Subject: Palletizing arm for our end-of-line cells

We build palletizing cells for food and drinks packers and sell them through regional dealers. For next year's cells we need a four-axis palletizing robot arm that stands on the hall floor, with a vacuum gripper ready fitted. We expect to take 600 a year.

The arm must carry 110 kg, gripper included, and reach 2.4 m, because some customers will fit heavier grippers of their own. These bolt to an ISO 9409-1-125-6-M10 flange. The load has to stay level wherever the arm goes. Stacks start on a 150 mm pallet and end 1.8 m above the floor, and both ends must be reached out to 2 m from the robot's middle. It must also turn at least 150° to either side.

The hardest duty is 1,600 cycles an hour at full load, 1.8 m out, with 60° between pick and place. Cartons are set edge to edge, so positions should repeat within 0.5 mm.

Your gripper is for our standard carton: 440 x 470 x 360 mm, 12 kg, plain cardboard. It must not drop the carton when the power fails.

We supply the control cabinet with drives, 24 V and the stop circuit, 400 V three-phase, and air at 6 bar. The arm may draw 4 kW on average. After a night without mains it must still know where it stands. A fitter must be able to free each axis by hand, at the robot.

The halls are dusty and get hosed down, so the electrics need IP67. The foot must stand within a 1.35 m circle, and everything together may weigh 1,500 kg. Our dealers' fitters do the servicing on site with ordinary tools and a hoist.

The designer's answer:

**What the duty asks**

1,600 cycles an hour leave 2.25 s each. I allow 0.97 s for the loaded swing and 0.79 s for the empty return, which leaves 0.49 s to grip and let go. I size for 67.5° instead of 60°, so that wider pallets fit. About the vertical axis the arm has an estimated 480 kg m², and the load adds 110 x 1.8² = 356, so 835 in all. Smooth ramps peak at about 1.5 times the mean 5.0 rad/s²: 1.5 x 5.0 x 835 = 6,300 N m. This swing governs the waist and the elbow.

**Keeping motors off the arm**

A plain serial arm has its third drive at the elbow. At full reach the load alone then puts 110 x 9.81 x 2.14 = 2,310 N m on the shoulder, and a 72 kg drive at the elbow adds 650. That all but uses up a 3,000 N m drive before the arm's own weight counts.

So both arm drives sit at the shoulder, face to face on two cheeks of the frame. The far one turns the lower arm (945 mm). The near one turns a 400 mm crank, and a parallel rod passes its motion to the tail of the upper arm (1,025 mm). Axis 2 now feels the load only on the lower arm's length: 110 x 9.81 x 0.945 = 1,020 N m. With the arm's weight I estimate 2,600 N m at rest, and 1,600 on axis 3.

**Keeping the load level**

A fifth motor at the wrist could hold the flange level, but a drive like the wrist's weighs about 17 kg and would swing at the arm's end. Two rods do it instead. A lower rod runs from a lug on the frame to a triangular link on the elbow, and an upper rod from there to a horn on the wrist. All their levers are 300 mm long. With the upper arm 20° above level, the upper rod's effective lever shrinks to 300 x sin 12° = 62 mm. Load and wrist, 160 kg at 220 mm, then give 5.5 kN; I design for 11 kN in motion.

**Why it stands on a pedestal**

To lift the top carton of a 1.8 m stack by 100 mm, the wrist pivot has to rise to 2.22 m. The upper arm rises 20° at most, so with the base on the floor the pivot would get no higher than 0.74 + 0.945 + 1.025 x sin 20° = 2.04 m. A 665 mm pedestal gives a reach of 2.2 m, both at that height and over the lowest carton. It is a rolled 10 mm steel shell welded between plasma-cut rings. Its pads are faced and bored after welding, so that they end up flat.

**Drives**

| Axis | Motor, rated | Ratio | Rated / peak | Top speed |
|---|---|---|---|---|
| 1 | 30 N m | 155 | 3,100 / 7,000 N m | 145°/s |
| 2 | 30 N m | 171 | 3,000 / 7,800 N m | 110°/s |
| 3 | 30 N m | 171 | 3,000 / 7,000 N m | 120°/s |
| 4 | 6 N m | 57 | 270 / 820 N m | 400°/s |

Motors and cycloidal reducers are bought. The reducers' own main bearings carry the driven joints; the castings give them pilots and rings of screws. On axes 1 to 3 the 3,136 N m reducer sets the rated limit: 30 x 155 x 0.8 = 3,720 N m would come from the motor.

**An elbow that reverses twice a cycle**

In the swing the load, and the wrist on its shorter lever, count for about 140 kg and push sideways with 1.9 kN on a 1.5 m lever. Over the 132 mm between the bearings' load centres that is 2,850 / 0.132 = 22 kN, reversing. Any play here shows at the flange.

The axle is therefore two journals, drawn together by one M16 screw of class 12.9 at about 126 kN. They clamp both bearing cones against a ring between them. Friction on a cone's two faces holds at least 0.12 x (112 + 104) = 26 kN. The ring is ground to the length measured in each upper arm, which sets the preload without trial fitting. Keyless locking assemblies fix the axle in both prongs without springing the fork.

**Castings and turned pieces**

Frame, base, arms, crank, link, parallel rod and wrist housing are sand-cast ductile iron. Welded boxes would need many plates and stress relief before boring; 600 sets a year suit patterns and cores. Casting asks for 1.5° of draft and 4 mm of stock on machined faces. The lower arm is a hollow box with 10 mm side walls, the upper arm one with 8 mm. Seats that face each other are finished in one clamping. The levelling rods are cast aluminium, to keep the moving mass down. Journals, pins and flange are turned from 42CrMo4 and ground where bearings or seals run. Flat covers are laser-cut sheet, and the pivot caps are moulded TPU.

**Ends of travel**

Polyurethane buffers catch axes 2 and 3, taking about 5 J per cm³. One is 90 x 36 x 52 mm: 168 cm³, or 840 J against an estimated 770. But the crank's striker ends 2 mm short of its outer edge, so it presses on only 90 x 34 x 52 mm: 159 cm³, or 796 J. With a tenth in hand it needs 1.1 x 770 / 5 = 169 cm³, so it must become 4 mm taller, with its seat set back as far. The pair of rails that stops the closing arms meets 650 to 800 J; as these are an estimate, it needs 1.1 x 800 / 5 = 176 cm³. Rails 118 mm long hold 180 cm³, or 900 J, where 100 mm would hold only 150 cm³, or 750 J. But the upper arm's sides end 3 to 4 mm short of the rails' outer edges, so it presses on only about 155 cm³, or 775 J. The rails and their seats must move 4 mm inward, and are then to be tested. Axis 1 brings 3.5 kJ with the full load 1.8 m out, too much for buffers of that size. A 45 mm steel pin takes it by bending; the bent end is then sawn off, and a new pin drops in from above. At 2.4 m the load alone adds 0.5 x 110 x (2.4² - 1.8²) x 2.53² = 890 J, so the pin must be sized anew for full reach, which it misses. To be worked out are what the arm itself adds there, and whether the elbow and the waist's bearing stand a stiffer pin's harder blow.

**Cables through a turning waist**

An outside loop would have to follow 330° of turning. The cables rise through an 80 mm tube on axis 1 instead, and stand free for 540 mm. 165° over that length is 305° per metre, so they must be torsion cable rated for 360. Boards, terminals and sockets sit in a gasketed box at the rear. One board reads the four resolvers and counts turns on a battery. Another feeds the brakes, with one release button per axis.

**Gripper**

Nine 80 mm cups hold 170 N each: 1,530 N against the carton's 118 N. The swing adds 12 x 7.5 x 2.26 = 200 N sideways, which at a friction of 0.5 takes another 400 N of grip. The ejector sucks while its coil is dead, and a non-return valve keeps the vacuum for a while if the air goes too.

**Building and servicing it**

The waist reducer and base go under the frame. The lower arm, already carrying the crank, is lowered between the cheeks, and the shoulder reducers slide in from outside, followed by covers and motors. Then come upper arm, journals, parallel rod, wrist and levelling rods. Motors come off singly; each takes its brake with it, so for the two at the shoulder the arm has to hang on the hoist first. The frame has four M16 threads for hoist rings, and every driven axis has a zero mark.

**Check against the brief**

- 110 kg: met at rest, by estimate, with the load centred under the flange; axis 2 holds 2,600 of 3,000 N m. What lifting asks of axes 2 and 3, and how far off centre the load may hang, have still to be worked out.
- Reach: met, 2.40 m with the arms opened to 155°.
- Stack from 150 mm to 1.8 m: met, out to 2.2 m.
- Turning: met, ±165° for ±150°.
- Level load: met by the rods' geometry, as they are as long as their arms, 945 and 1,025 mm.
- 1,600 cycles an hour: missed, as the waist reducer is too small; the motor's heat is to be tested. Peak torque is about 6,300 of 7,000 N m. With swings back to back I estimate 29 of the motor's 30 N m on average, so only the gripping pauses give relief. The reducer then averages 5.0 x 835 = 4,200 N m, over its rated 3,136, so its life is to be checked too. The waist needs a bigger one, with wider seats in frame and base and at some cost in mass. Its ratio, its gears to the motor and those seats have still to be worked out. As the arm's inertia is an estimate, it must be rated for at least 1.1 x 4,200 = 4,620 N m.
- 0.5 mm repeatability: to be tested.
- Flange: met, six M10 on a 125 mm circle round an 80 mm pilot.
- Carton: met by calculation while there is air, missed if that fails too; how long the grip lasts without air is to be tested. Cardboard leaks and a mains failure can stop the compressor, so the air line needs a receiver behind a check valve, large enough to run the ejector until the carton has been let down. Its volume has to be worked out from the ejector's use of air and the time that this takes.
- 400 V: met, all four motors are made for it. 4 kW average: to be measured.
- Position kept overnight: provided for by the battery, to be tested.
- Freeing axes by hand: met only while the cabinet's 24 V is on, and missed without it. The brake board needs its own battery, so that someone pinned can be freed without mains, and must let axes 2 and 3 go in short pulses, or the arm falls. Even in pulses it can only sink, so it must hang on the hoist before anyone under it is freed. The battery's size, charging and place, and the length of the pulses, have to be worked out. The model below still lacks this battery and its pulses, the bigger waist reducer, the new stop pin, the elbow rails' move inward, the taller crank buffer, the firmer elbow clamp or seats and the air receiver, and each of them holds up its release.
- IP67: to be tested. So far only the cable gland is specified to it; motors, sockets, buttons and ejector must be too.
- Foot: met, 1.2 of 1.35 m across; the connector box above it, with its sockets, reaches 0.68 m from the middle, and the plugs further.
- Servicing on site: met for motors and boards; missed for the elbow, where new bearings need a newly ground ring. There the fitter changes the whole upper arm: we supply dealers with exchange arms, bearings and ring already set, which ties up stock. Whether the buyer agrees is still to be asked.
- Mass: met, about 1,267 of 1,500 kg, with pedestal and gripper estimated; a waist reducer of twice the present 82 kg would make it about 1,350 kg.

One weak spot stays open: the elbow depends on clean, dry faces and exact tightening, and an emergency stop, about 31 kN against the 26 held, may shift a cone within its 0.02 mm of play. Both cones together can move the load by 2 x 0.02 x 1,500 / 132 = 0.45 mm, so a stronger clamp or tighter seats must be worked out. The supplied gripper suits the 12 kg carton, not the full payload. The first upper arms and wrist housings should be cut open to look for shrinkage.

design.py (build123d, millimetres) builds the pieces and their assembly, and ends with product, the parts list, where each made piece names the folder of its shop programs. Its other words: bodies: what moves as one, the first standing still; joins: how the copies of a body hold; joints: a tree, each at 0 in the pose drawn; loops: pins that close a linkage; couples: gears, screws, belts and cables; order: each copy with the way it comes from, and how far; show: about six seconds of the product at work; stands: false if it is held, hung or bolted down; mounted: what a wall, door or bench holds; part_of: the larger machine; carries: the load of its use; yearly: how many are made in a year; spec: the ratings, loads, sizes and flows of such a product; drives: what moves each axis; tools: tool points with their payload; harnesses: wires and cables with their ends, holds and runs, cut to length. Part 1 of 5:

FILE: design.py
"""Four-axis palletizing robot, 110 kg at 2.4 m, on its pedestal, with a vacuum gripper.

Links are drawn with X along the link, Y across it in the arm's plane, and Z along the pivots toward the near side.
"""
import math
from collections import namedtuple
from functools import cache

from build123d import *


# Axes
MOUNT_Z = 665
SHOULDER_X, SHOULDER_Z = 260, 742.5
LOWER_ARM, UPPER_ARM, CRANK = 945, 1025, 400
WRIST_X, FLANGE_DROP = 220, 251.5
LINK_ARM, LINK_FRONT, LINK_REAR = 300, 32, 150
POSE = {1: -20, 2: -22, 3: 15, 4: 24}
RANGE = {1: (-165, 165), 2: (-40, 85), 3: (-20, 120), 4: (-300, 300)}
BRAKE_AMPS = {1: 0.8, 2: 0.8, 3: 0.8, 4: 0.5}
RESOLVER_PINS = {axis: (f"EXC{(axis + 1) // 2}+", f"EXC{(axis + 1) // 2}-", f"SIN{axis}", "VMID", f"COS{axis}", "VMID", f"PTC{axis - 1}", f"PTC{axis}", "PE") for axis in RANGE}
MOTOR_PINS = (1, 2, 6, 3, 4, 5)  # U, V, W, PE, brake and its return on the standard 5+PE servo insert, whose third place is the leading earth contact
LINK_PINS = ("+24V", "GND", "TX+", "TX-", "RX+", "RX-", "PTC0", "PTC4")
BRAKE_SUPPLY_PINS = ("+24V", "RELEASE", "GND")
SPEED = {1: 145, 2: 110, 3: 120, 4: 400}

# Shop practice
DRAFT = 1.5
STOCK = 4
LEAD_IN, REAM_STOCK = 0.8, 0.3
DRILL_POINT, JIG_POINT, SINK_ANGLE = 140, 118, 60
FIXTURE_HOLE = 8  # holes that screw a casting to the machine's table
SLIP, PRESS, BALL_PRESS, SEAL_PRESS, LIP_PRESS = 0.03, 0.02, 0.01, 0.1, 0.7
SEAT_PRESS = 0.03  # the seats of outer rings are bored P7
SQUEEZED = 0.85  # what is left of a flat gasket's thickness
PITCH = {3: 0.5, 4: 0.7, 5: 0.8, 6: 1, 8: 1.25, 10: 1.5, 12: 1.75, 16: 2, 20: 2.5, 24: 3}
CLEAR = {3: 3.4, 4: 4.5, 5: 5.5, 6: 6.6, 8: 9, 10: 11, 12: 13.5, 16: 17.5}

# Pedestal
PEDESTAL_D, SHELL_D, SHELL_T = 900, 896, 10
FLOOR_RING_D, FLOOR_RING_BORE, FLOOR_RING_T = 1200, 820, 20
FLOOR_NOTCH, FLOOR_NOTCH_START = (12, 10), 16  # depth and width of the four notches by which the pedestal is set out
TOP_RING_BORE, TOP_RING_T = 640, 25
PAD_T, PAD_SPAN, PAD_RADII = 24, 38, (335, 446)
ANCHOR_CIRCLE, ANCHORS, ANCHOR_START = 1086, 16, 7.5

# Base
BASE_R, BASE_SKIRT, BASE_TOP, BASE_WALL = 345, 20, 185, 13
BASE_NECK_R, BASE_SEAT, BASE_CEILING = 193, 240, 205
FOOT_R, FOOT_TOP, FOOT_RIB, RIB_SPLAY = 436, 52, 32, 16
FOOT_ANGLES = (45, 135, 225, 315)
BOLT_CIRCLE, BOLT_SPREAD = 800, 7.5
BOX_END, BOX_W, BOX_TOP, BOX_FLOOR = -640, 310, 190, 32
HATCH_X, HATCH_L, HATCH_W = -490, 230, 240
PORT_Z, PORT_W, PORT_H = 108, 240, 100
BELLY_R = 270
COVER_T, COVER_LAP, GASKET_T, PORT_PLATE_T = 3, 24, 2, 5
POWER_AT, SIGNAL_AT, USER_AT, AIR_AT = (-45, 0), (32, 18), (75, 28), (75, -8)
BUTTONS_AT, BUTTON_D, BUTTON_DEPTH = [(-98, 33 - 22 * k) for k in range(4)], 12, 23
SLEEVE_D, SLEEVE_BORE = 30, 20
STOP_R, STOP_TOP, STOP_D = 290, 243, 45
GUIDE_D, GUIDE_BORE, GUIDE_FOOT = 90, 80, 94
GLAND_X, GLAND_Z, GLAND_D, GLAND_CORE, GLAND_L, TRUNK_D = -368, 100, 75, 71, 36, 36  # where the harness leaves the sealed connector box
SMB_AT, SMB_SIZE = (-510, -62), (150, 90)
CELL_AT, CELL_RIVETS = (-60, -32), ((2.75, 6), (49.23, -6))  # Keystone 2460 holder for an AA cell
BRAKE_BOARD_AT, BRAKE_BOARD_SIZE = (-500, 78), (100, 70)
EARTH_AT, EARTH_PAD, PLATE_EARTH_AT = (-412, 84), 84, (40, -34)
EARTH_BAR, EARTH_TERMINALS = (12, 66, 10), (-28, -20, -12, 12, 20, 28)
SCREEN_AT, SCREEN_SCREW, SCREEN_PAD, SCREEN_CLAMP = (-505, 24), (-560, 24), 50, (28, 57)  # the clamp on the motor cables' screens, with its bore and reach
SCREEN_X, SCREEN_Y, SCREEN_H, SCREEN_T = (-595, -445), (-11, 39), 100, 3  # the plate between the motor wires and the measurement board
BOARD_PAD, STANDOFF_H, BOARD_T = 42, 10, 1.6

# Frame; heights are above the mounting face
NECK_R, NECK_FLANGE_R, NECK_FLANGE_TOP = 195, 228, 358
DECK_UNDER, DECK_TOP, WAIST_MOTOR_FACE = 410, 436, 442
CHEEK_IN, CHEEK_OUT, CHEEK_COLLAR = 152, 210, 8
WAIST_MOTOR_OFFSET, WAIST_MOTOR_ANGLE = 150, 140
WAIST_FILLER = (-110, -95, 413)
CHEEK_SLOT, CHEEK_NIB = (4, -250, 165, 60), (205, -198)
BRACKET_POCKET = ((396, 558, 5), (442, 506, 5), (456, 580, 5))
BRACKET_HEEL, BRACKET_BLEND = 360, 30  # the front buffer's bracket braces the far cheek, so its foot runs back into the deck
TRUNK_Y, TRUNK_TOP, TRUNK_BOW, TRUNK_END = 6, 680, 85, 650  # the trunk rises along axis 1 to its top clamp, and bows over to the clamp where it branches
MAST_T, MAST_SEAT, MAST_X, MAST_FOOT, MAST_SCREWS = 6, 446, (100, 180), 55, ((122, 76), (162, 76))
STOP_BOSS_R, STOP_BOSS_TOP, STOP_SCREW_Z = 40, 466, 452
ZERO_PAD = (345, 933.5)
WAIST_ZERO, CRANK_ZERO = (234, -40, 336), (61, -181, 657.5)  # the middles of the zero plates of axes 1 and 3
ZERO_T, ZERO_REACH, ZERO_HOLES = 3, 29, ((-14, 0), (14, 0))
POINTER_D, POINTER_L, SHORT_POINTER_L, POINTER_BOSS = 6, 100, 50, 225
GEAR_COVER_D, GEAR_COVER_T, GEAR_COVER_H, OIL_PLUG_R = 344, 20, 69, 106
GEAR_ROOM_R, GEAR_ROOF_R, GEAR_ROOF = 115, 108, 39  # inside the gear cover, whose wall thickens past the heads of the output screws, so that the risers feed its rim

# Arms; distances from the arm's middle plane
HUB_R, HUB_IN, HUB_OUT, HUB_PILOT = 137, 65, 110, 3
SUPPORT_IN, SUPPORT_OUT = 30, 60
ARM_HALF, ARM_WALL = 112, 10
SEAM_W, SEAM_H = 3, 1  # what is left of the parting down the lower arm's front
BACK_PAD = ((288, 20, 4), (372, 20, 4), (356, 68, 8), (294, 76, 6))
BACK_PAD_CORE = ((299, 0, 4), (364, 0, 4), (347, 58, 6), (304, 63, 6))
FORK_IN, FORK_NEAR, FORK_FAR = 79, 146, 126
ELBOW_HALF, ELBOW_R, ELBOW_SEAT, JOURNAL_D = 76, 62, 46, 70
BARREL_R, BARREL_HALF = 48, 36  # joins the upper arm's hubs, and takes the preload and the thrust of both taper roller bearings
FEED_RIB_R, FEED_RIB_ANGLE = 16, 60  # along the barrel, inside the beam: through it the riser on the near hub feeds the far one
JOURNAL_NOSE, NOSE_D, NOSE_SPIGOT, NOSE_SPIGOT_L, NOSE_GAP = 35, 46, 30, 8, 3
SETTING_D, SETTING_BORE, SETTING_SEAT = 58, 48, 14  # the setting ring has the abutment diameter of a 30210 cone, and clears its cage
CONE_PLAY = 0.02  # the journals are ground g6 for the elbow's cones
LOCK_BORE, LOCK_D, LOCK_W, LOCK_SCREWS = 50, 80, 24, 12  # keyless locking assembly of the 7012 type
COLLAR_SEAT, NEAR_LOCK, FAR_LOCK, CAP_ROOM, TIE_ROD_L = 106, 112, 87, 104, 150
TIP_HALF, TIP_R = 41, 43
BEAM_WALL = 8
PARALLEL_Z, EYE_W, EYE_R, CLEVIS_GAP, CLEVIS_HALF = 68, 40, 41, 48, 52
UPPER_ROD_Z, LOWER_ROD_Z, ROD_W, ROD_GAP = 163, 274, 46, 2
UPPER_ROD_HALF, LOWER_ROD_HALF, ROD_FIXTURE_X, ROD_FIXTURE_D = 18, 20, 56, 6
LINK_Z, LINK_T, LINK_HUB_R, LINK_HUB_IN, LINK_HUB_OUT, LINK_SEATS = 225, 38, 57, 149, 266, (191, 221)
LOWER_CLAMPS = ((270, -12), (560, -40))
TRUNK_CLAMP, ARM_CLAMP, WRIST_CLAMP = (TRUNK_D, 34), (18, 90), (14, 15)  # bore and reach
CLAMP_STUD, SCREEN_STUD = 9, 14
UPPER_BARS = ((232, 108), (232, 66), (722, 58), (722, 18))
BEAM_SLOTS = ((15, 92, 168, 84, 26), (592, 52, 675, 42, 21), (836, 24, 912, 13, 21))
# x, half depth, half width
PARALLEL_ROWS = ((0, 36, 50), (70, 30, 49), (140, 27, 42), (215, 25, 29), (300, 23, 25), (420, 23, 25),
                 (560, 23, 25), (680, 24, 25), (760, 25, 28), (820, 26, 40), (880, 29, 49), (945, 36, 50))
HUB_FLAT, HUB_FLAT_ANGLE = 123, -69  # on the hubs, where the parallel rod passes at full reach
# x, underside, top, far side, near side, corner radius
BEAM_ROWS = (
    (-400, -26, 30, 52, 84, 8), (-330, 2, 66, 48, 86, 10), (-250, 28, 108, 26, 88, 12), (-150, 42, 150, -24, 84, 15),
    (-40, 30, 174, -52, 73, 18), (80, 18, 172, -60, 66, 18), (200, 14, 162, -60, 61, 18), (330, 10, 149, -56, 56, 18),
    (500, 1, 128, -52, 52, 17), (700, -16, 101, -47, 47, 16), (900, -32, 68, -41, 41, 15), (1025, -38, 39, -37, 37, 14),
)
BEAM_CORE_ROWS = ((-205, 42, 124, 10, 82, 14), *BEAM_ROWS[3:-1], (960, -35, 55, -39, 39, 15))

# Buffers of solid polyurethane, 95 Shore A, which takes about 5 J a cm3 at two fifths of its height; at full speed and load an arm brings 650 to 800 J.
# They are met 2 degrees past each end of axes 2 and 3, and within a degree of the 25 and 155 degrees between the arms.
# A seat is its middle, its distance from the arm's middle plane, and the way that it looks
Seat = namedtuple("Seat", "at z angle")
FORWARD_SEAT, BACK_SEAT = Seat((428, 589), -76, 95), Seat((51, 860), -76, 39)  # axis 2, on the frame
UP_SEAT, DOWN_SEAT = Seat((140, 528), 102, 112), Seat((366, 902), 133, 148)  # axis 3, on the frame
OPEN_SEAT, SHUT_SEATS = Seat((696, 98), -4, 90), [Seat((778, -41), z, -63) for z in (63, -63)]  # on the lower arm
BUFFER_D, BUFFER_H = 80, 40
RAIL_W, RAIL_SOLE, RAIL_SCREWS = 28, 6, ((-20, 0), (20, 0))
SHUT_RAIL = (118, 36)  # length and height; the pair has 180 cm3 above its soles, but the upper arm covers only 155, for 775 J against 800, until the rails sit 4 mm further in
DOWN_PAD, DOWN_SOLE, DOWN_BRACKET = (90, 36, 62), 10, 46  # 168 cm3 above the sole, for 840 J against 770; one side leans on the cheek
DOWN_SCREWS, DOWN_BRACKET_W = ((-22, 0), (22, 0)), 72
STRIKER, STRIKER_TOP = (94, 58, 6, (191, 85)), CHEEK_IN - 3  # the block on the crank that meets both buffers of axis 3

# Wrist; heights are above the wrist pivot
EAR_IN, EAR_OUT, EAR_SEAT, WRIST_SHAFT_D = 45, 108, 64, 30
WRIST_SEAL = (35, 45, 7)
SIDE_IN, SIDE_OUT, PANEL_DEPTH, DATE_PAD = 76, 102, 3, (128, -52)
WRIST_FAR, CABLE_POST = 132, (76, -46)
WRIST_MOTOR_FACE, WRIST_OUTPUT = -130, -228
FLANGE_D, TOOL_CIRCLE, TOOL_PILOT = 160, 125, 80  # ISO 9409-1-125-6-M10
HOSE_BLOCK_TOP, HOSE_BLOCK_T, HOSE_R = -164, 20, 315
SWIVEL_D, SWIVEL_POST, SWIVEL_POST_W, SWIVEL_POST_T, SWIVEL_SPIGOT, VACUUM_WAY = 146, 118, 26, 20, 16, 8
AIR_RING, SWIVEL_RING = (9.6, 1.5), (12, 2.5)  # bore and cord as fitted
SPIGOT_FLOAT, SPIGOT_L, SPIGOT_MOUTH, SWIVEL_RING_Z, HOSE_DOWEL_L = 0.2, 7.5, 17.6, 3.7, 16  # the doweled block lies within 0.1 of its place
# The oil of axis 4 goes in at the front until it runs from the level hole at the side, which also vents it; it drains through the middle of carrier and flange.
OIL_LEVEL, OIL_OFFSET, FILLER_FACE, WRIST_DRAIN, DRAIN_SEAT, FLANGE_RING = -142, 21.5, 120, 16, 12, 60

# Bearings: bore, outside and width; a taper roller bearing has the sizes of its rings, rollers and cones too
Taper = namedtuple("Taper", "bore outside width cone cup corner roller rollers angle lean apex middle")
ELBOW_BEARING = Taper(50, 90, 21.75, 20, 17, 1.5, 9.4, 20, 15.996, 14.12, -127.99, 143.474)  # 30210
LINK_BEARING = Taper(40, 68, 19, 19, 14.5, 1, 6.6, 22, 13.856, 12.358, -114.304, 126.157)  # 32008
WRIST_BEARING = Taper(25, 52, 16.25, 15, 13, 1, 6.3, 16, 13.856, 11.921, -82.886, 93.196)  # 30205
ROD_BEARING = (25, 52, 20.6)  # 3205-2RS/C3, whose greater play allows for the tight seat
FORK_BEARING = (25, 47, 30)  # NNF 5005, for the parallel rod's 10 kN at rest and 41 kN at the motor's peak
CIRCLIPS = {52: (55, 2.15, 2), 47: (49.5, 1.85, 1.75)}  # DIN 472: groove, its width, and the clip's
CRANK_BEARING, CRANK_FLOAT = (65, 100, 18), 1  # 6013-2RS/C4; its inner ring slides on the trunnion, so that only the reducers locate arm and crank
CENTRE_BEARING = (110, 140, 16)  # 61822/C3, above and below the centre gear of axis 1; the k5 journal takes 26 um at most of its 36 to 66 of play, and the H7 seat none
ROD_SHOULDER = 5
STUD_PILOT, STUD_PILOT_L, STUD_THREAD_L = 28, 12, 22
CAP_D, CAP_H = 72, 6
CAP_PLAY, CAP_BEAD, CAP_NECK = 0.2, 0.5, 2.4

Reducer = namedtuple("Reducer", "output body flange flange_from flange_to length bore case_screws output_screws cranks sun gears ratio")
WAIST_GEAR = Reducer(320, 370, 452, 60, 85, 100, 110, (412, 24, 12), (270, 18, 16), 92, 62, (103, 118), 155)
SHOULDER_GEAR = Reducer(240, 284, 326, 76, 102, 109, 0, (304, 20, 12), (206, 21, 12), 52, 14, (123, 137), 171)
WRIST_GEAR = Reducer(120, 146, 184, 38, 60, 65, 0, (166, 12, 8), (100, 9, 8), 25, 9, (67, 77), 57)

Motor = namedtuple("Motor", "flange flange_t circle screw spigot body corner length stack bore shaft pinion_shank")
BIG_MOTOR = Motor(180, 18, 215, 12, 130, 164, 35, 262, 110, 92, 35, 20)
SMALL_MOTOR = Motor(130, 10, 145, 8, 95, 122, 26, 156, 56, 61, 20, 12)
MOTOR_COVER_H, MOTOR_COVER_LIP = 22, 4

# Gripper, from the flange face; X runs toward the carton
GRIP_FROM, GRIP_TO, GRIP_W, GRIP_SIDE_T = -218, 505, 290, 5
SWIVEL_H, GRIP_DECK_T, GRIP_GASKET_T, CUP_PLATE_T = 26, 20, 1, 8
FILTER_X, CHANNEL_W, CHANNEL_DEPTH = -183, 10, 7
STRAP_X = (78, 135)
GRIP_BOX_L, GRIP_BOX_TOP, BOX_SLOPE = 70, 62, 63
CUP_D, CUP_H, CUP_X, CUP_Y = 80, 17, (290, 390, 490), (-90, 0, 90)
CUP_THREAD, CUP_PITCH = 13.157, 1.337  # G1/4
CARTON, CARTON_AT, CARTON_SKEW = (440, 470, 360), (455, 0), -5


# ---------------------------------------------------------------- shapes

Eye = namedtuple("Eye", "x y r")
SLOPE = math.tan(math.radians(DRAFT))
ON_FLOOR = (Align.CENTER, Align.CENTER, Align.MIN)


def polar(radius, angle, about=(0, 0)):
    return about[0] + radius * math.cos(math.radians(angle)), about[1] + radius * math.sin(math.radians(angle))


def ring(circle, count, start=0, about=(0, 0)):
    return [polar(circle / 2, start + 360 * k / count, about) for k in range(count)]


def grid(length, width, about=(0, 0)):
    return [(about[0] + i * length / 2, about[1] + j * width / 2) for i, j in ((1, 1), (-1, 1), (-1, -1), (1, -1))]


def rim_points(length, width):
    """The corners of a rectangle and the middles of its sides."""
    return [(i * length / 2, j * width / 2) for i in (-1, 0, 1) for j in (-1, 0, 1) if i or j]


def oblong(length, width, radius, about=(0, 0)):
    return [(x, y, radius) for x, y in grid(length, width, about)]


def outline(stations):
    """A face through corners (x, y), rounded corners (x, y, r) and round eyes, taken anticlockwise."""
    spots = [(Vector(s[0], s[1]), s.r if isinstance(s, Eye) else 0) for s in stations]
    ways = []
    for (a, ra), (b, rb) in zip(spots, spots[1:] + spots[:1]):
        ways.append(math.atan2((b - a).Y, (b - a).X) + math.asin((ra - rb) / (b - a).length))
    along = lambda way: Vector(math.cos(way), math.sin(way))
    turns = []
    for k, (station, (centre, radius)) in enumerate(zip(stations, spots)):
        way, turn = ways[k - 1], (ways[k] - ways[k - 1]) % math.tau
        if not radius and len(station) > 2 and station[2]:
            turn -= math.tau * (turn > math.pi)
            radius = math.copysign(station[2], turn)
            centre = centre - along(way) * radius * math.tan(turn / 2) + along(way + math.pi / 2) * radius
        turns.append([centre + along(way + turn * f - math.pi / 2) * radius for f in ((0, 0.5, 1) if radius else (0,))])
    edges = []
    for here, after in zip(turns, turns[1:] + turns[:1]):
        edges += [Edge.make_three_point_arc(*here)] if len(here) > 1 else []
        edges += [Edge.make_line(here[-1], after[0])] if (after[0] - here[-1]).length > 1e-6 else []
    return Face(Wire(edges))


def prism(stations, z0, z1):
    return Solid.extrude(Pos(0, 0, z0) * outline(stations), (0, 0, z1 - z0))


def rounded(solid, radius):
    """Rounds the edges of both end faces."""
    ends = solid.faces().filter_by(Plane.XY).sort_by(Axis.Z)
    return solid.fillet(radius, ends[0].edges() + ends[-1].edges())


def turned(profile):
    """A solid of revolution about Z through (radius, z) or (radius, z, fillet)."""
    return Solid.revolve(Plane.XZ * outline(profile), 360, Axis.Z)


def tube(outside, bore, z0, z1):
    return turned([(bore / 2, z0), (outside / 2, z0), (outside / 2, z1), (bore / 2, z1)])


def boss(at, radius, z0, z1, edge=3, parting=0):
    """A round boss with draft, widest at the parting or at the end that is nearest to it."""
    mid = min(max(parting, z0), z1)
    side = [(radius - SLOPE * (mid - z0), z0, edge * (mid > z0)), *[(radius, mid)] * (z0 < mid < z1), (radius - SLOPE * (z1 - mid), z1, edge * (mid < z1))]
    return Pos(*at) * turned([(0, z0), *side, (0, z1)])


def slab(stations, z0, z1, edge, parting=0, windows=()):
    """A cast plate with draft both ways from the parting; edge rounds both faces, or is (lower, upper)."""
    mid = min(max(parting, z0), z1)
    face = Pos(0, 0, mid) * Face(outline(stations).outer_wire(), [outline(w).outer_wire() for w in windows])
    halves = []
    for z, radius in zip((z0, z1), edge if isinstance(edge, tuple) else (edge, edge)):
        if z != mid:
            with BuildPart() as half:
                extrude(face, abs(z - mid), dir=(0, 0, math.copysign(1, z - mid)))
                draft(half.faces().filter_by(Plane.XY, reverse=True), Plane((0, 0, mid), z_dir=(0, 0, z - mid)), DRAFT)
                if radius:
                    fillet(half.faces().filter_by(Plane.XY).sort_by(Axis.Z)[z > mid].edges(), radius)
            halves.append(half.solid())
    return halves[0].fuse(halves[1]) if len(halves) > 1 else halves[0]


def beam(rows, wall=0):
    """A smooth box beam along X through rows, with draft from its parting line; with wall, the room inside."""
    sections = []
    for x, low, high, far, near, corner in rows:
        mid = max(0, far + corner + 6)
        low, high, far, near, corner = low + wall, high - wall, far + wall, near - wall, max(corner - wall, 5)
        a, b = SLOPE * (mid - far), SLOPE * (near - mid)
        corners = [(low, mid), (low + a, far, corner), (high - a, far, corner), (high, mid), (high - b, near, corner), (low + b, near, corner)]
        sections.append((Plane.YZ.offset(x) * outline(corners)).outer_wire())
    return Solid.make_loft(sections)


# ---------------------------------------------------------------- machined features
# Each is listed under the side that it is cut from, in that side's plane.

SIDES = {
    "+Z": Plane.XY, "-Z": Plane((0, 0, 0), (1, 0, 0), (0, 0, -1)),
    "+Y": Plane((0, 0, 0), (1, 0, 0), (0, 1, 0)), "-Y": Plane((0, 0, 0), (1, 0, 0), (0, -1, 0)),
    "+X": Plane((0, 0, 0), (0, 1, 0), (1, 0, 0)), "-X": Plane((0, 0, 0), (0, -1, 0), (-1, 0, 0)),
    **{seat: Plane((*seat.at, seat.z), (*polar(1, seat.angle - 90), 0), (*polar(1, seat.angle), 0)) for seat in (FORWARD_SEAT, BACK_SEAT, UP_SEAT, DOWN_SEAT, OPEN_SEAT, *SHUT_SEATS)},
}
SIDES["+Y, down at the deck"] = SIDES["+Y"]
Land = namedtuple("Land", "name at d z hole stock", defaults=(0, STOCK))
Flat = namedtuple("Flat", "name at length width z stock corner", defaults=(STOCK, 10))
Bore = namedtuple("Bore", "name at d top depth hole fit", defaults=(0, False))  # fit: True for H7, or another class
Groove = namedtuple("Groove", "name at d top depth hole")
Flank = namedtuple("Flank", "name at length top depth")  # an upright face that looks along -X
Drill = namedtuple("Drill", "name at d top depth ream sink", defaults=(False, 0))
Tap = namedtuple("Tap", "name at d top depth through pitch", defaults=(False, 0))


def pitch_of(tap):
    return tap.pitch or PITCH[tap.d]


def point_of(d, angle=DRILL_POINT):
    return d / 2 / math.tan(math.radians(angle / 2))


def tap_depths(tap):
    """How deep the tap and its drill go."""
    tapped = tap.depth + 2.5 * pitch_of(tap) * tap.through
    return tapped, tapped + 2.5 * pitch_of(tap)


def room_of(cut, point):
    """What one feature takes away."""
    if isinstance(cut, Flat):
        return prism(oblong(cut.length, cut.width, cut.corner), cut.z, cut.z + cut.stock + 1)
    if isinstance(cut, Land):
        return tube(cut.d, 0, cut.z, cut.z + cut.stock + 1)
    if isinstance(cut, Flank):
        return prism(oblong(2 * STOCK, cut.length, 0, (-STOCK, 0)), cut.top - cut.depth, cut.top)
    r, top, floor = cut.d / 2, cut.top, cut.top - cut.depth
    if isinstance(cut, Groove):
        return tube(cut.d, 0, floor, top)
    if isinstance(cut, Tap):
        core, (tapped, drilled) = cut.d - pitch_of(cut), tap_depths(cut)
        return turned([(0, top - drilled - point_of(core, point)), (core / 2, top - drilled), (core / 2, top - tapped), (r, top - tapped), (r, top + 1), (0, top + 1)])
    lead = LEAD_IN * bool(cut.fit) if isinstance(cut, Bore) else max(cut.sink / 2 - r, 0)
    tip = point_of(cut.d, point) if isinstance(cut, Drill) else 0
    steep = point_of(2, SINK_ANGLE) if isinstance(cut, Drill) else 1
    mouth = [(r, top - lead * steep), (r + lead + 0.2 / steep, top + 0.2), (0, top + 0.2)] if lead else [(r, top + 1), (0, top + 1)]
    if isinstance(cut, Drill) and cut.sink:  # the drill runs on below the reamer
        return turned([(0, floor - 1 - point_of(cut.d - REAM_STOCK)), (r - REAM_STOCK / 2, floor - 1), (r - REAM_STOCK / 2, floor), (r, floor), *mouth])
    return turned([(0, floor - tip), (r, floor), *mouth])


def machine(features, point=DRILL_POINT):
    """Cuts the features from the part that is being built."""
    for side, cuts in features.items():
        for cut in cuts:
            room = room_of(cut, point)
            add([SIDES[side].location * Pos(*at) * room for at in cut.at], mode=Mode.SUBTRACT)


def jig_drill(*lists):
    for features in lists:
        machine(features, JIG_POINT)


def shifted(points, by):
    return [(x + by[0], y + by[1]) for x, y in points]


def flipped(points):
    """Points as they lie when the piece is turned over about X."""
    return [(x, -y) for x, y in points]


def case_ring(gear, about=(0, 0)):
    return ring(*gear.case_screws[:2], 0, about)


def output_ring(gear):
    return ring(*gear.output_screws[:2], 180 / gear.output_screws[1])


def motor_seat(motor, at, z, depth, hole, start=45):
    return [Bore("motor spigot", [at], motor.spigot, z, depth, hole, True), Tap("motor screws", ring(motor.circle, 4, start, at), motor.screw, z, 1.75 * motor.screw)]


def bearing_seat(name, at, bearing, top, depth, hole):
    return Bore(name, [at], bearing[1] - SEAT_PRESS, top, depth, hole, "P7")


def seat_edge(seat, width=BUFFER_D + 10):
    """The two corners of a buffer's seat, as they follow each other in an outline."""
    return [(*polar(width / 2, seat.angle + turn, seat.at), 5) for turn in (-90, 90)]


def buffer_stud():
    return [Tap("buffer", [ORIGIN], 12, 0, 23)]


def rail_screws():
    return [Tap("buffer rail", RAIL_SCREWS, 8, 0, 17)]


def stud_seat(at, z):
    return [Land("stud face", [at], 2 * EYE_R + 10, z), Bore("stud pilot", [at], STUD_PILOT, z, STUD_PILOT_L + 1, 0, True)]


def stud_thread(at, z):
    return Tap("stud thread", [at], 20, z - STUD_PILOT_L - 1, STUD_THREAD_L + 3)


def eye_seat(at, z, width, shoulder, bearing):
    """The seat of a bearing, which a circlip keeps against its shoulder."""
    _, outside, wide = bearing
    groove, groove_w, _ = CIRCLIPS[outside]
    return [Land("eye face", [at], 2 * EYE_R + 10, z), Bore("shoulder", [at], outside - 7, z, width + 0.5),
            bearing_seat("bearing seat", at, bearing, z, width - shoulder, outside - 7),
            Groove("circlip groove DIN 472", [at], groove, z - width + shoulder + wide + groove_w, groove_w, outside)]


def cap_groove(at, z, seat):
    return Groove("groove for the cap's bead", [at], seat + 1.6, z - CAP_NECK, 2.15, seat)


ORIGIN = (0, 0)
SHOULDER = (SHOULDER_X, SHOULDER_Z)
FRONT_CORNER, REAR_CORNER = polar(LINK_ARM, LINK_FRONT), polar(LINK_ARM, LINK_REAR)
FRAME_LUG = polar(LINK_ARM, LINK_REAR, SHOULDER)
WAIST_MOTOR = polar(WAIST_MOTOR_OFFSET, WAIST_MOTOR_ANGLE)
FRAME_FACE = BASE_SEAT + WAIST_GEAR.flange_to
WRIST_FACE = WRIST_OUTPUT + WRIST_GEAR.flange_to
LOWER_STUD_Z = LOWER_ROD_Z - ROD_W / 2 - ROD_GAP
HORN_STUD_Z, LINK_STUD_Z = UPPER_ROD_Z - ROD_W / 2 - ROD_GAP, UPPER_ROD_Z + ROD_W / 2 + ROD_GAP
EYE_SHOULDER = (EYE_W - FORK_BEARING[2]) / 2


# ---------------------------------------------------------------- base

BASE_BOLTS = [polar(BOLT_CIRCLE / 2, foot + side * BOLT_SPREAD) for foot in FOOT_ANGLES for side in (-1, 1)]
BASE_SLEEVES = [polar(BOLT_CIRCLE / 2, foot) for foot in FOOT_ANGLES[1::2]]
BELLY_SCREWS = ring(2 * BELLY_R + COVER_LAP, 6, 30)
HATCH_SCREWS = rim_points(HATCH_L + COVER_LAP, HATCH_W + COVER_LAP)
PORT_SCREWS = rim_points(PORT_W + COVER_LAP, PORT_H + COVER_LAP) + grid((PORT_W + COVER_LAP) / 2, PORT_H + COVER_LAP)
WAIST_POINTER = (WAIST_ZERO[0] + ZERO_T / 2, WAIST_ZERO[1], WAIST_ZERO[2] - ZERO_REACH - 2)  # its tip
DRAIN_X, DRAIN_Z, SUMP_X = BASE_NECK_R + 10, 221, 54  # the sump leads the oil out from under the carrier


def board_holes(size, about=ORIGIN):
    return grid(size[0] - 10, size[1] - 10, about)


BOARD_POSTS = board_holes(SMB_SIZE, SMB_AT) + board_holes(BRAKE_BOARD_SIZE, BRAKE_BOARD_AT)
BASE_FIXTURE = {"+Z": [Drill("fixture holes", ring(2 * BASE_R + 14, 4, FOOT_ANGLES[0]), FIXTURE_HOLE, FOOT_TOP + 2, 38)]}
BASE_FEATURES = {
    "+Z": [
        Land("neck", [ORIGIN], 2 * BASE_NECK_R + 6, BASE_SEAT + HUB_PILOT, 300),
        Land("stop", [(-STOP_R, 0)], 94, STOP_TOP),
        Bore("carrier pilot", [ORIGIN], WAIST_GEAR.output, BASE_SEAT + HUB_PILOT, HUB_PILOT, 66, True),
        Bore("cable way", [ORIGIN], GUIDE_BORE, BASE_SEAT, BASE_SEAT - BASE_CEILING + 1, 66),
        Bore("guide tube seat", [ORIGIN], GUIDE_FOOT, BASE_SEAT, 20, GUIDE_BORE, True),
        Land("washer faces", BASE_BOLTS, 48, FOOT_TOP),
        Land("bare earth face", [EARTH_AT], 30, EARTH_PAD),
        Land("bare screen faces", [SCREEN_AT, SCREEN_SCREW], 30, SCREEN_PAD),
        Bore("oil sump", [(SUMP_X, 0)], 20, BASE_SEAT, 5),
        Flat("hatch face", [(HATCH_X, 0)], HATCH_L + 2 * COVER_LAP + 12, HATCH_W + 2 * COVER_LAP + 16, BOX_TOP),
        Flank("connector plate face", [(BOX_END, 0)], BOX_W, BOX_TOP, BOX_TOP - BASE_SKIRT + 2),
        Tap("hatch screws", shifted(HATCH_SCREWS, (HATCH_X, 0)), 6, BOX_TOP, 13),
    ],
    "-Z": [
        Land("foot pads", BASE_BOLTS + ring(BOLT_CIRCLE, 4, FOOT_ANGLES[0]), 92, 0),
        Bore("locating sleeves", flipped(BASE_SLEEVES), SLEEVE_D, 0, 16, 0, True),
        Land("belly plate face", [ORIGIN], 2 * (BELLY_R + COVER_LAP + 8), 2 - BASE_SKIRT, 2 * BELLY_R - 10),
        Tap("belly plate screws", BELLY_SCREWS, 6, 2 - BASE_SKIRT, 12),
        Land("seat of the carrier screws", [ORIGIN], 300, -BASE_CEILING, 66),
    ],
}
BASE_HOLES = {
    "+Z": [Drill("holes for M24", BASE_BOLTS, 28, FOOT_TOP, FOOT_TOP + 1), Drill("carrier screws", output_ring(WAIST_GEAR), CLEAR[16], BASE_SEAT, BASE_SEAT - BASE_CEILING + 1),
           Tap("board posts", BOARD_POSTS, 3, BOARD_PAD, 8), Tap("earth screw", [EARTH_AT], 6, EARTH_PAD, 13), Tap("screen clamp", [SCREEN_AT], 10, SCREEN_PAD, 13),
           Tap("screen plate", [SCREEN_SCREW], 6, SCREEN_PAD, 13), Drill("oil way", [(57, 0)], 8, BASE_SEAT, BASE_SEAT - DRAIN_Z),
           Drill("zero pointer", [WAIST_POINTER[:2]], POINTER_D, POINTER_BOSS, POINTER_BOSS - WAIST_POINTER[2] + POINTER_L + 1, True)],
    "+X": [Tap("drain plug", [(0, DRAIN_Z)], 14, DRAIN_X, 15, False, 1.5), Drill("oil way", [(0, DRAIN_Z)], 12.5, DRAIN_X - 18, DRAIN_X - 18 - 56)],
    "-X": [Tap("connector plate screws", shifted(PORT_SCREWS, (0, PORT_Z)), 6, -BOX_END, 12),
           Drill("gland seat", [(0, GLAND_Z)], GLAND_D, -GLAND_X, GLAND_L + 8, True)],  # by a piloted core drill and a shell reamer, through the connector plate's opening
}


def foot():
    """A foot along X: a sole between two sloping ribs that splay outward."""
    with BuildPart() as part:
        add(slab([(290, -90, 10), (384, -118, 12), (FOOT_R, -62, 50), (FOOT_R, 62, 50), (384, 118, 12), (290, 90, 10)], BASE_SKIRT, FOOT_TOP + 2, 4))
        levels = ((BASE_SKIRT, 405, 0), (FOOT_TOP + 5, 404, 1), (BASE_TOP - 6, BASE_R + 8, 4))
        rib = Solid.make_loft([(Pos(0, 0, z) * outline(oblong(reach - 300, FOOT_RIB - 2 * lean, 7, ((reach + 300) / 2, 0)))).outer_wire() for z, reach, lean in levels], ruled=True)
        with Locations(Rot(0, 0, -RIB_SPLAY), Rot(0, 0, RIB_SPLAY)):
            add(rib)
        x, y = polar(BOLT_CIRCLE / 2, BOLT_SPREAD)
        add(slab([Eye(x, -y, 30), Eye(x, y, 30)], -STOCK, BASE_SKIRT, 2, BASE_SKIRT))
    return part.part


@cache
def base_skin():
    with BuildPart() as part:
        neck_top = BASE_SEAT + HUB_PILOT + STOCK
        add(turned([(0, BASE_SKIRT - 6), (BELLY_R + COVER_LAP + 2, BASE_SKIRT - 6), (BELLY_R + COVER_LAP + 5, BASE_SKIRT), (BASE_R, BASE_SKIRT), (BASE_R - 5, BASE_TOP, 14),
                    (BASE_NECK_R + 1, BASE_TOP, 10), (BASE_NECK_R - 1, neck_top), (154, neck_top), (152, BASE_SEAT + HUB_PILOT), (0, BASE_SEAT + HUB_PILOT)]))
        with PolarLocations(0, 4, FOOT_ANGLES[0]):
            add(foot())
        add(slab([(BOX_END - STOCK - 7, -BOX_W / 2, 10), (-250, -BOX_W / 2, 10), (-250, BOX_W / 2, 10), (BOX_END - STOCK - 7, BOX_W / 2, 10)], BASE_SKIRT, BASE_TOP - 2, 4, BASE_SKIRT))
        add(slab(oblong(HATCH_L + 2 * COVER_LAP + 4, HATCH_W + 2 * COVER_LAP + 4, 12, (HATCH_X, 0)), BASE_TOP - 20, BOX_TOP + STOCK, 0))
        add(slab(oblong(56, 70, 10, (-STOP_R, 0)), BASE_TOP - 5, STOP_TOP + STOCK, 0))  # the stop of axis 1
        add(slab(oblong(30, 36, 4, (DRAIN_X - 14.5, 0)), BASE_TOP - 5, DRAIN_Z + 16, 3))
        add(boss(WAIST_POINTER[:2], 11, BASE_TOP - 5, POINTER_BOSS))
        add(slab(oblong(80, 190, 14, (BASE_R - 22, 0)), BASE_SKIRT, BASE_TOP - 8, 6, BASE_SKIRT))
        add(slab(oblong(80, 140, 14, (BASE_R + 38, 0)), 95, BASE_TOP, 5, BASE_TOP), mode=Mode.SUBTRACT)
        with PolarLocations(265, 22, 22.5, 330):
            add(slab(oblong(110, 36, 10), BASE_TOP - 4, BASE_TOP + 9, 4))
        with PolarLocations(BASE_R, 2, 90):  # notches that mark the middle for setting out
            add(slab(oblong(24, 9, 3), BASE_SKIRT - 1, BASE_SKIRT + 7, 2), mode=Mode.SUBTRACT)
    return part.part


@cache
def base_core():
    with BuildPart() as part:
        inside, under = BASE_R - BASE_WALL, BASE_TOP - 16
        add(turned([(0, -30), (BELLY_R - 2, -30), (BELLY_R, BASE_SKIRT), (BELLY_R, BOARD_PAD), (inside, BOARD_PAD, 8), (inside - 4, under, 12),
                    (172, under, 12), (168, BASE_CEILING - STOCK, 8), (36, BASE_CEILING - STOCK), (33, 290), (0, 290)]))
        gland = SIDES["+X"].location * Pos(0, GLAND_Z, GLAND_X)
        add(slab(oblong(370, BOX_W - 30, 16, (BOX_END + 207, 0)), BOX_FLOOR, under, 6, 100) - tube(2 * BASE_R + 4, 0, 0, BOX_TOP) - gland * tube(GLAND_D + 28, 0, 0, GLAND_L))
        add(gland * tube(GLAND_CORE, 0, -5, GLAND_L + 10))
        add(slab(oblong(HATCH_L, HATCH_W, 16, (HATCH_X, 0)), under - 10, BOX_TOP + 50, 0))
        add(SIDES["-X"].location * prism(oblong(PORT_W, PORT_H, 12, (0, PORT_Z)), -BOX_END - 34, -BOX_END + STOCK + 2))
        add(prism(oblong(20, BOX_W + 10, 0, (BOX_END - STOCK - 10, 0)), BASE_SKIRT - 5, BOX_TOP))
        add([boss(at, 9, BOX_FLOOR - 1, BOARD_PAD, 0) for at in BOARD_POSTS], mode=Mode.SUBTRACT)
        add([boss(at, 13, BOX_FLOOR - 1, pad + STOCK, 0) for at, pad in ((EARTH_AT, EARTH_PAD), (SCREEN_AT, SCREEN_PAD), (SCREEN_SCREW, SCREEN_PAD))], mode=Mode.SUBTRACT)
    return part.part


def make_base():
    with BuildPart() as part:
        add(base_skin())
        add(base_core(), mode=Mode.SUBTRACT)
        machine(BASE_FEATURES)
        jig_drill(BASE_FIXTURE, BASE_HOLES)
    return part.part


# ---------------------------------------------------------------- frame

UPRIGHT = SIDES["+Y"].location
KEEL_UNDER, GEAR_ROOM_TOP = 354, 398
ZERO_SCREWS = [(ZERO_PAD[0] + dx, side * (CHEEK_IN + CHEEK_OUT) / 2) for side in (-1, 1) for dx, _ in ZERO_HOLES]
TUBE_SEAL = GEAR_ROOM_TOP + CENTRE_BEARING[2]


def cheek_features(at, collar):
    gear, seat = SHOULDER_GEAR, HUB_OUT + SHOULDER_GEAR.flange_from
    return [Land("cheek face", [at], GEAR_COVER_D + 20, CHEEK_OUT, gear.body - 12),
            Bore("room for the reducer flange", [at], gear.flange + 2, CHEEK_OUT, CHEEK_OUT - seat, gear.body - 12),
            Bore("reducer seat", [at], gear.body, seat, seat - CHEEK_IN + collar + 2, gear.body - 12, True),
            Tap("reducer screws", case_ring(gear, at), 12, seat, 26, not collar)]


# Four M16 swivel hoist rings lift the robot: one inside each cheek at the front pocket, and one in its rear edge.
LIFT_POCKET, LIFT_REAR, KEEL_POCKET = (172, 104), (68, 177, 575), ((240, 388), (362, 388))
FRAME_FIXTURE = {
    "+Y": [Drill("drain holes", grid(50, 250, (275, 0)) + grid(50, 170, (275, 0)), FIXTURE_HOLE, DECK_TOP, DECK_TOP - DECK_UNDER)],
    "+Z": [Drill("fixture holes", shifted([LIFT_POCKET], SHOULDER), FIXTURE_HOLE, CHEEK_OUT - 26, 34), Drill("fixture holes", KEEL_POCKET, FIXTURE_HOLE, 42, 85)],
    "-Z": [Drill("fixture holes", flipped(shifted([LIFT_POCKET], SHOULDER)), FIXTURE_HOLE, CHEEK_OUT - 26, 34)],
}
FRAME_FEATURES = {
    "+Y": [Flat("zero pads", [(ZERO_PAD[0], y) for _, y in ZERO_SCREWS[::2]], 76, 60, ZERO_PAD[1]), Tap("zero plate screws", ZERO_SCREWS, 6, ZERO_PAD[1], 12)],
    "-Y": [
        Land("reducer face", [ORIGIN], 2 * NECK_FLANGE_R + 8, -FRAME_FACE, 350),
        Bore("reducer pilot", [ORIGIN], WAIST_GEAR.body, -FRAME_FACE, 17, 350, True),
        Tap("reducer screws", case_ring(WAIST_GEAR), 12, -FRAME_FACE, 23),
        Bore("way for the guide tube", [ORIGIN], GUIDE_D + 8, -GEAR_ROOM_TOP, 50, 84),
        Bore("centre gear bearing seat", [ORIGIN], CENTRE_BEARING[1], -GEAR_ROOM_TOP, CENTRE_BEARING[2], GUIDE_D + 8, True),
        Bore("room for its inner ring", [ORIGIN], CENTRE_BEARING[1] - 8, -TUBE_SEAL, 1, GUIDE_D + 8),
        Bore("seal seat", [ORIGIN], GUIDE_D + 20, -TUBE_SEAL - 1, 13, GUIDE_D + 8, True),
    ],
    "+Z": [*cheek_features(SHOULDER, 0), *stud_seat(FRAME_LUG, LOWER_STUD_Z)],
    "-Z": cheek_features(flipped([SHOULDER])[0], CHEEK_COLLAR),
    "+Y, down at the deck": [Land("motor face", [WAIST_MOTOR], 254, WAIST_MOTOR_FACE, 110), *motor_seat(BIG_MOTOR, WAIST_MOTOR, WAIST_MOTOR_FACE, 12, 0, WAIST_MOTOR_ANGLE + 45),
                             Bore("way for the pinion", [WAIST_MOTOR], 60, WAIST_MOTOR_FACE - 12, 38), Land("oil plug face", [WAIST_FILLER[:2]], 30, WAIST_FILLER[2])],
}

FRAME_HOLES = {
    "+Y": [Drill("stop pin", [(STOP_R, 0)], STOP_D, STOP_BOSS_TOP, STOP_BOSS_TOP - KEEL_UNDER + 1), Tap("cable mast", MAST_SCREWS, 10, MAST_SEAT, 17),
           Tap("oil plug", [WAIST_FILLER[:2]], 14, WAIST_FILLER[2], WAIST_FILLER[2] - GEAR_ROOM_TOP, True, 1.5)],
    "+Z": [stud_thread(FRAME_LUG, LOWER_STUD_Z), Tap("hoist ring", shifted([LIFT_POCKET], SHOULDER), 16, CHEEK_OUT - 26, 32, True)],
    "-Z": [Tap("hoist ring", flipped(shifted([LIFT_POCKET], SHOULDER)), 16, CHEEK_OUT - 26, 32, True)],
    "+X": [Tap("zero plate of axis 1", [(WAIST_ZERO[2], dz - WAIST_ZERO[1]) for dz, _ in ZERO_HOLES], 6, WAIST_ZERO[0], 11),
           Drill("stop pin screw", [(STOP_SCREW_Z, 0)], CLEAR[8], STOP_R + STOP_BOSS_R, 20)],
    "-X": [Tap("zero plate of axis 3", [(dy - CRANK_ZERO[2], -CRANK_ZERO[1]) for dy, _ in ZERO_HOLES], 6, -CRANK_ZERO[0], 11),
           Tap("hoist rings", [(-LIFT_REAR[2], side * LIFT_REAR[1]) for side in (-1, 1)], 16, -LIFT_REAR[0], 30)],
    **{seat: buffer_stud() for seat in (FORWARD_SEAT, BACK_SEAT, UP_SEAT)}, DOWN_SEAT: [Drill("buffer screws", DOWN_SCREWS, CLEAR[8], 0, DOWN_BRACKET + 1)],
}


def cheek(lug):
    """A cheek about the shoulder; the near one runs back into the lug of the levelling rod, and the far one out to the seats of both buffers of axis 2."""
    under = DECK_UNDER - SHOULDER_Z
    chin = [(158, under, 20), (180, -90, 300)] if lug else [(184, under, 20), (220, -124, 20), (181, -98, 20)]
    front = [(-232, under, 18), *chin, (202, 70, 120), (196, 130, 36), (110, 164, 200), (10, 194, 200)]
    back = [(-130, 178, 200), Eye(*REAR_CORNER, EYE_R), (-196, 30, 120)] if lug else [(-130, 178, 200), (-244, 162, 20), (-244, 42, 40), (-195, -2, 60)]
    collar = [(0, CHEEK_IN + 4)] if lug else [(0, CHEEK_IN - CHEEK_COLLAR), (160, CHEEK_IN - CHEEK_COLLAR, 4)]  # the near cheek is flat inside, where the striker passes
    x, y, length, height = CHEEK_SLOT
    slot = [Eye(x + side * (length - height) / 2, y, height / 2 - 2) for side in (-1, 1)]
    with BuildPart() as part:
        add(slab([*front, *back, (-190, -280, 50)], CHEEK_IN, CHEEK_OUT - 4, (8, 14), CHEEK_IN + 12, [slot]))
        add(turned([*collar, (168, CHEEK_IN + 4), (168, 180), (GEAR_COVER_D / 2 + 7, 190), (GEAR_COVER_D / 2 + 4, CHEEK_OUT + STOCK), (0, CHEEK_OUT + STOCK)]))
        add(slab(oblong(62, 40, 6, (ZERO_PAD[0] - SHOULDER_X, ZERO_PAD[1] - SHOULDER_Z - 16)), CHEEK_IN + 8, CHEEK_OUT - 10, 3, CHEEK_IN + 12))
        add(boss(LIFT_POCKET, 15, CHEEK_OUT - 26, CHEEK_OUT, 4, 300), mode=Mode.SUBTRACT)
        add(boss(LIFT_POCKET, 20, CHEEK_IN - 1, CHEEK_IN + 5, 3), mode=Mode.SUBTRACT)
        if not lug:
            add(slab([Eye(*CHEEK_NIB, 12), Eye(CHEEK_NIB[0] - 24, CHEEK_NIB[1], 12)], CHEEK_IN + 4, CHEEK_OUT - 8, 4, CHEEK_IN + 12))
        add(boss(ORIGIN, SHOULDER_GEAR.body / 2 - STOCK, CHEEK_IN - 10, CHEEK_OUT + 6, 0, 300), mode=Mode.SUBTRACT)
    return Pos(*SHOULDER) * part.part


@cache
def frame_casting():
    with BuildPart() as part:
        under = FRAME_FACE - STOCK
        add(UPRIGHT * turned([(44, GEAR_ROOM_TOP), (182, GEAR_ROOM_TOP, 2), (181, under), (NECK_FLANGE_R, under), (NECK_FLANGE_R, NECK_FLANGE_TOP, 5), (NECK_R, NECK_FLANGE_TOP + 3, 5),
                              (NECK_R, DECK_UNDER + 4, 8), (100, DECK_UNDER + 8, 10), (80, DECK_TOP + 4, 6), (44, DECK_TOP + 4)]))
        add(prism([(62, DECK_UNDER + 1, 8), (412, DECK_UNDER + 1, 8), (412, DECK_TOP, 8), (62, DECK_TOP, 8)], -CHEEK_IN - 11, CHEEK_IN + 11))
        add(slab([(186, KEEL_UNDER - 6, 8), (240, KEEL_UNDER + 2, 20), (404, KEEL_UNDER + 2, 52), (404, DECK_UNDER + 15, 8), (186, DECK_UNDER + 15, 8)], -62, 62, 6))
        for side in (-1, 1):
            add(slab([Eye(*at, 11) for at in KEEL_POCKET], *sorted((side * 42, side * 66)), 4, side * 66), mode=Mode.SUBTRACT)
        add(UPRIGHT * boss((STOP_R, 0), STOP_BOSS_R - 1, DECK_TOP - 5, STOP_BOSS_TOP))
        add(SIDES["+X"].location * Pos(STOP_SCREW_Z, 0) * tube(18, 0, STOP_R, STOP_R + STOP_BOSS_R))
        add(UPRIGHT * Pos(STOP_R, 0) * tube(STOP_D - 2 * STOCK, 0, KEEL_UNDER - 5, STOP_BOSS_TOP + 1), mode=Mode.SUBTRACT)
        add(UPRIGHT * slab(oblong(MAST_X[1] - MAST_X[0] + 6, MAST_FOOT, 6, (sum(MAST_X) / 2, MAST_SCREWS[0][1] - 3)), DECK_TOP - 5, MAST_SEAT, 2))
        add(SIDES["+X"].location * prism(oblong(20, 54, 4, (WAIST_ZERO[2], -WAIST_ZERO[1])), NECK_R, WAIST_ZERO[0]))
        add(prism(oblong(30, 60, 4, (CRANK_ZERO[0] + 15, CRANK_ZERO[2])), CHEEK_IN + 9, CHEEK_IN + 39))
        add(UPRIGHT * Pos(*WAIST_MOTOR) * turned([(0, 400), (124, 400, 10), (124, WAIST_MOTOR_FACE + STOCK), (60, WAIST_MOTOR_FACE + STOCK), (59, DECK_TOP - 1), (0, DECK_TOP - 1)]))
        add(UPRIGHT * tube(88, 0, 390, 460), mode=Mode.SUBTRACT)
        add(cheek(True))
        add(boss(FRAME_LUG, EYE_R - 2, CHEEK_IN + 14, LOWER_STUD_Z + STOCK, 0))
        add(cheek(False).mirror(Plane.XY))
        far, near = -CHEEK_IN - 11, CHEEK_IN + 11
        sole = [(410, DECK_TOP + 8, BRACKET_BLEND), (BRACKET_HEEL, DECK_TOP - 4, 5), (BRACKET_HEEL, DECK_UNDER + 1, 5), (440, DECK_UNDER + 1, 20)]
        add(rounded(prism([*sole, *seat_edge(FORWARD_SEAT), (386, 548, 10), (424, 505, 30)], far, FORWARD_SEAT.z + 45), 4))
        add(slab(BRACKET_POCKET, FORWARD_SEAT.z + 30, FORWARD_SEAT.z + 46, 3), mode=Mode.SUBTRACT)
        add(rounded(prism([*seat_edge(BACK_SEAT), (18, 887, 5), (18, 788, 30), (64, 748, 20), (92, 768, 10)], far, BACK_SEAT.z + 45), 4))
        add(rounded(prism([(122, DECK_UNDER + 8, 6), (172, DECK_UNDER + 8, 6), (172, 490, 20), *seat_edge(UP_SEAT), (122, 470, 20)], UP_SEAT.z - 45, near), 4))
        back = seat_edge(Seat(polar(-DOWN_BRACKET, DOWN_SEAT.angle, DOWN_SEAT.at), DOWN_SEAT.z, DOWN_SEAT.angle + 180), DOWN_BRACKET_W)
        add(rounded(prism([*seat_edge(DOWN_SEAT, DOWN_BRACKET_W), *back], DOWN_SEAT.z - DOWN_PAD[1] / 2, near), 1))
    return part.part


def make_frame():
    with BuildPart() as part:
        add(frame_casting())
        machine(FRAME_FEATURES)
        jig_drill(FRAME_FIXTURE, FRAME_HOLES)
    return part.part


OIL_PLUGS = [(0, OIL_PLUG_R), (0, -OIL_PLUG_R)]
JACK_SCREWS = ring(SHOULDER_GEAR.case_screws[0], 2, 9)
GEAR_COVER_FIXTURE = {"+Z": [Tap("jacking screws", JACK_SCREWS, 8, GEAR_COVER_T, GEAR_COVER_T + STOCK, True)]}
GEAR_COVER_FEATURES = {
    "+Z": [Land("motor face", [ORIGIN], 266, GEAR_COVER_H, 110), *motor_seat(BIG_MOTOR, ORIGIN, GEAR_COVER_H, 32, 118), Bore("counterbores", case_ring(SHOULDER_GEAR), 20, GEAR_COVER_T, 8)],
    "-Z": [Land("joint face", [ORIGIN], GEAR_COVER_D + 8, 0, 220), Bore("reducer pilot", [ORIGIN], SHOULDER_GEAR.body, 0, 8, 220, True),
           Drill("ring of screws", case_ring(SHOULDER_GEAR), CLEAR[12], 0, GEAR_COVER_T - 7)],
}
GEAR_COVER_HOLES = {"+Z": [Tap("oil plugs", OIL_PLUGS, 14, GEAR_COVER_H, 30, True, 1.5)]}


def gear_cover_casting():
    rim, top = GEAR_COVER_D / 2, GEAR_COVER_H + STOCK
    return turned([(GEAR_ROOM_R + 1, -STOCK), (rim, -STOCK), (rim - 1, GEAR_COVER_T, 3), (136, GEAR_COVER_T, 4), (127, top), (61, top),
                   (60, GEAR_ROOF), (GEAR_ROOF_R, GEAR_ROOF, 3), (GEAR_ROOM_R, GEAR_COVER_T, 6)])


def make_gear_cover():
    with BuildPart() as part:
        add(gear_cover_casting())
        machine(GEAR_COVER_FEATURES)
        jig_drill(GEAR_COVER_FIXTURE, GEAR_COVER_HOLES)
    return part.part


# ---------------------------------------------------------------- lower arm and crank

ELBOW = (LOWER_ARM, 0)
BAR_D = 10


def hub_features():
    """Where a shoulder reducer's output is screwed on."""
    gear = SHOULDER_GEAR
    return [Land("hub rim", [ORIGIN], 2 * HUB_R + 8, HUB_OUT + HUB_PILOT, 150),
            Bore("reducer pilot", [ORIGIN], gear.output, HUB_OUT + HUB_PILOT, HUB_PILOT, 150, True),
            Tap("output screws", output_ring(gear), 12, HUB_OUT, HUB_OUT - HUB_IN, True)]


def journal_seats(top, floor):
    return [Bore("locking assembly seat", [ELBOW], LOCK_D, top, top - floor, 56, True), Bore("journal pilot", [ELBOW], JOURNAL_D, floor, floor - FORK_IN + 1, 56, True)]


LOWER_ARM_FEATURES = {
    "-Z": [
        *hub_features(),
        Land("far elbow boss", [ELBOW], 130, FORK_FAR, 56),
        Bore("room for the cap", [ELBOW], CAP_ROOM, FORK_FAR, 7, 56),
        cap_groove(ELBOW, FORK_FAR, CAP_ROOM),
        *journal_seats(FORK_FAR - 7, FAR_LOCK - 1),
    ],
    "+Z": [
        Land("near elbow boss", [ELBOW], 124, FORK_NEAR, 56),
        *journal_seats(FORK_NEAR, COLLAR_SEAT),
        Land("support face", [ORIGIN], 140, SUPPORT_OUT, 76),
        Bore("shoulder", [ORIGIN], CRANK_BEARING[1] - 10, SUPPORT_OUT, SUPPORT_OUT - SUPPORT_IN + 1, 76),
        bearing_seat("crank bearing seat", ORIGIN, CRANK_BEARING, SUPPORT_OUT, CRANK_BEARING[2], CRANK_BEARING[1] - 10),
    ],
}
ARM_POINTER = (ZERO_PAD[1] + ZERO_T / 2 - SHOULDER_Z, SHOULDER_X - ZERO_PAD[0])
LOWER_ARM_HOLES = {"-Z": [Drill("cable clamps", flipped(LOWER_CLAMPS), CLEAR[8], ARM_HALF, ARM_WALL + 2), Drill("zero pointer", flipped([ARM_POINTER]), POINTER_D, ARM_HALF, ARM_WALL + 5, True)],
                   OPEN_SEAT: buffer_stud(), **{seat: rail_screws() for seat in SHUT_SEATS}}
LOWER_ARM_FIXTURE = {side: [Drill("fixture holes", places, FIXTURE_HOLE, ARM_HALF, ARM_WALL + 2)] for side, places in (("-Z", flipped(LOWER_CLAMPS)), ("+Z", LOWER_CLAMPS[:1]))}


@cache
def lower_arm_skin():
    with BuildPart() as part:
        front = [Eye(0, 0, HUB_R - 8), (190, -122, 600), (610, -128, 900), Eye(*ELBOW, ELBOW_R + 2)]
        add(slab([*front, (840, 66, 400), (450, 26, 1200), (180, 40, 120)], -ARM_HALF, ARM_HALF, 28))
        add(Pos(0, -SEAM_H) * prism([*front, (840, 40), (450, 0), (180, 20)], -SEAM_W / 2, SEAM_W / 2))
        add(slab(BACK_PAD, -12, ARM_HALF - 18, 4))
        add(boss(ORIGIN, HUB_R + 14, SUPPORT_OUT, ARM_HALF + 5, 4, 200), mode=Mode.SUBTRACT)
        add(boss(ORIGIN, HUB_R + 2, -HUB_OUT - HUB_PILOT - STOCK, SUPPORT_OUT - 1, 4))
        add(boss(ORIGIN, 80, -ARM_HALF - 10, -HUB_OUT + 16, 6, -200), mode=Mode.SUBTRACT)
        add(slab(oblong(200, 60, 10, (0, HUB_FLAT + 30)), 0, ARM_HALF, 0, ARM_HALF), mode=Mode.SUBTRACT)
        add(slab(oblong(92, 66, 8, (OPEN_SEAT.at[0], OPEN_SEAT.at[1] - 25)), OPEN_SEAT.z - 45, OPEN_SEAT.z + 45, 5))
        add(boss(ORIGIN, 66, SUPPORT_IN, SUPPORT_OUT + STOCK, 0))
        add(boss(ELBOW, ELBOW_R - 1, -FORK_FAR - STOCK, FORK_NEAR + STOCK, 0))
    return part.part
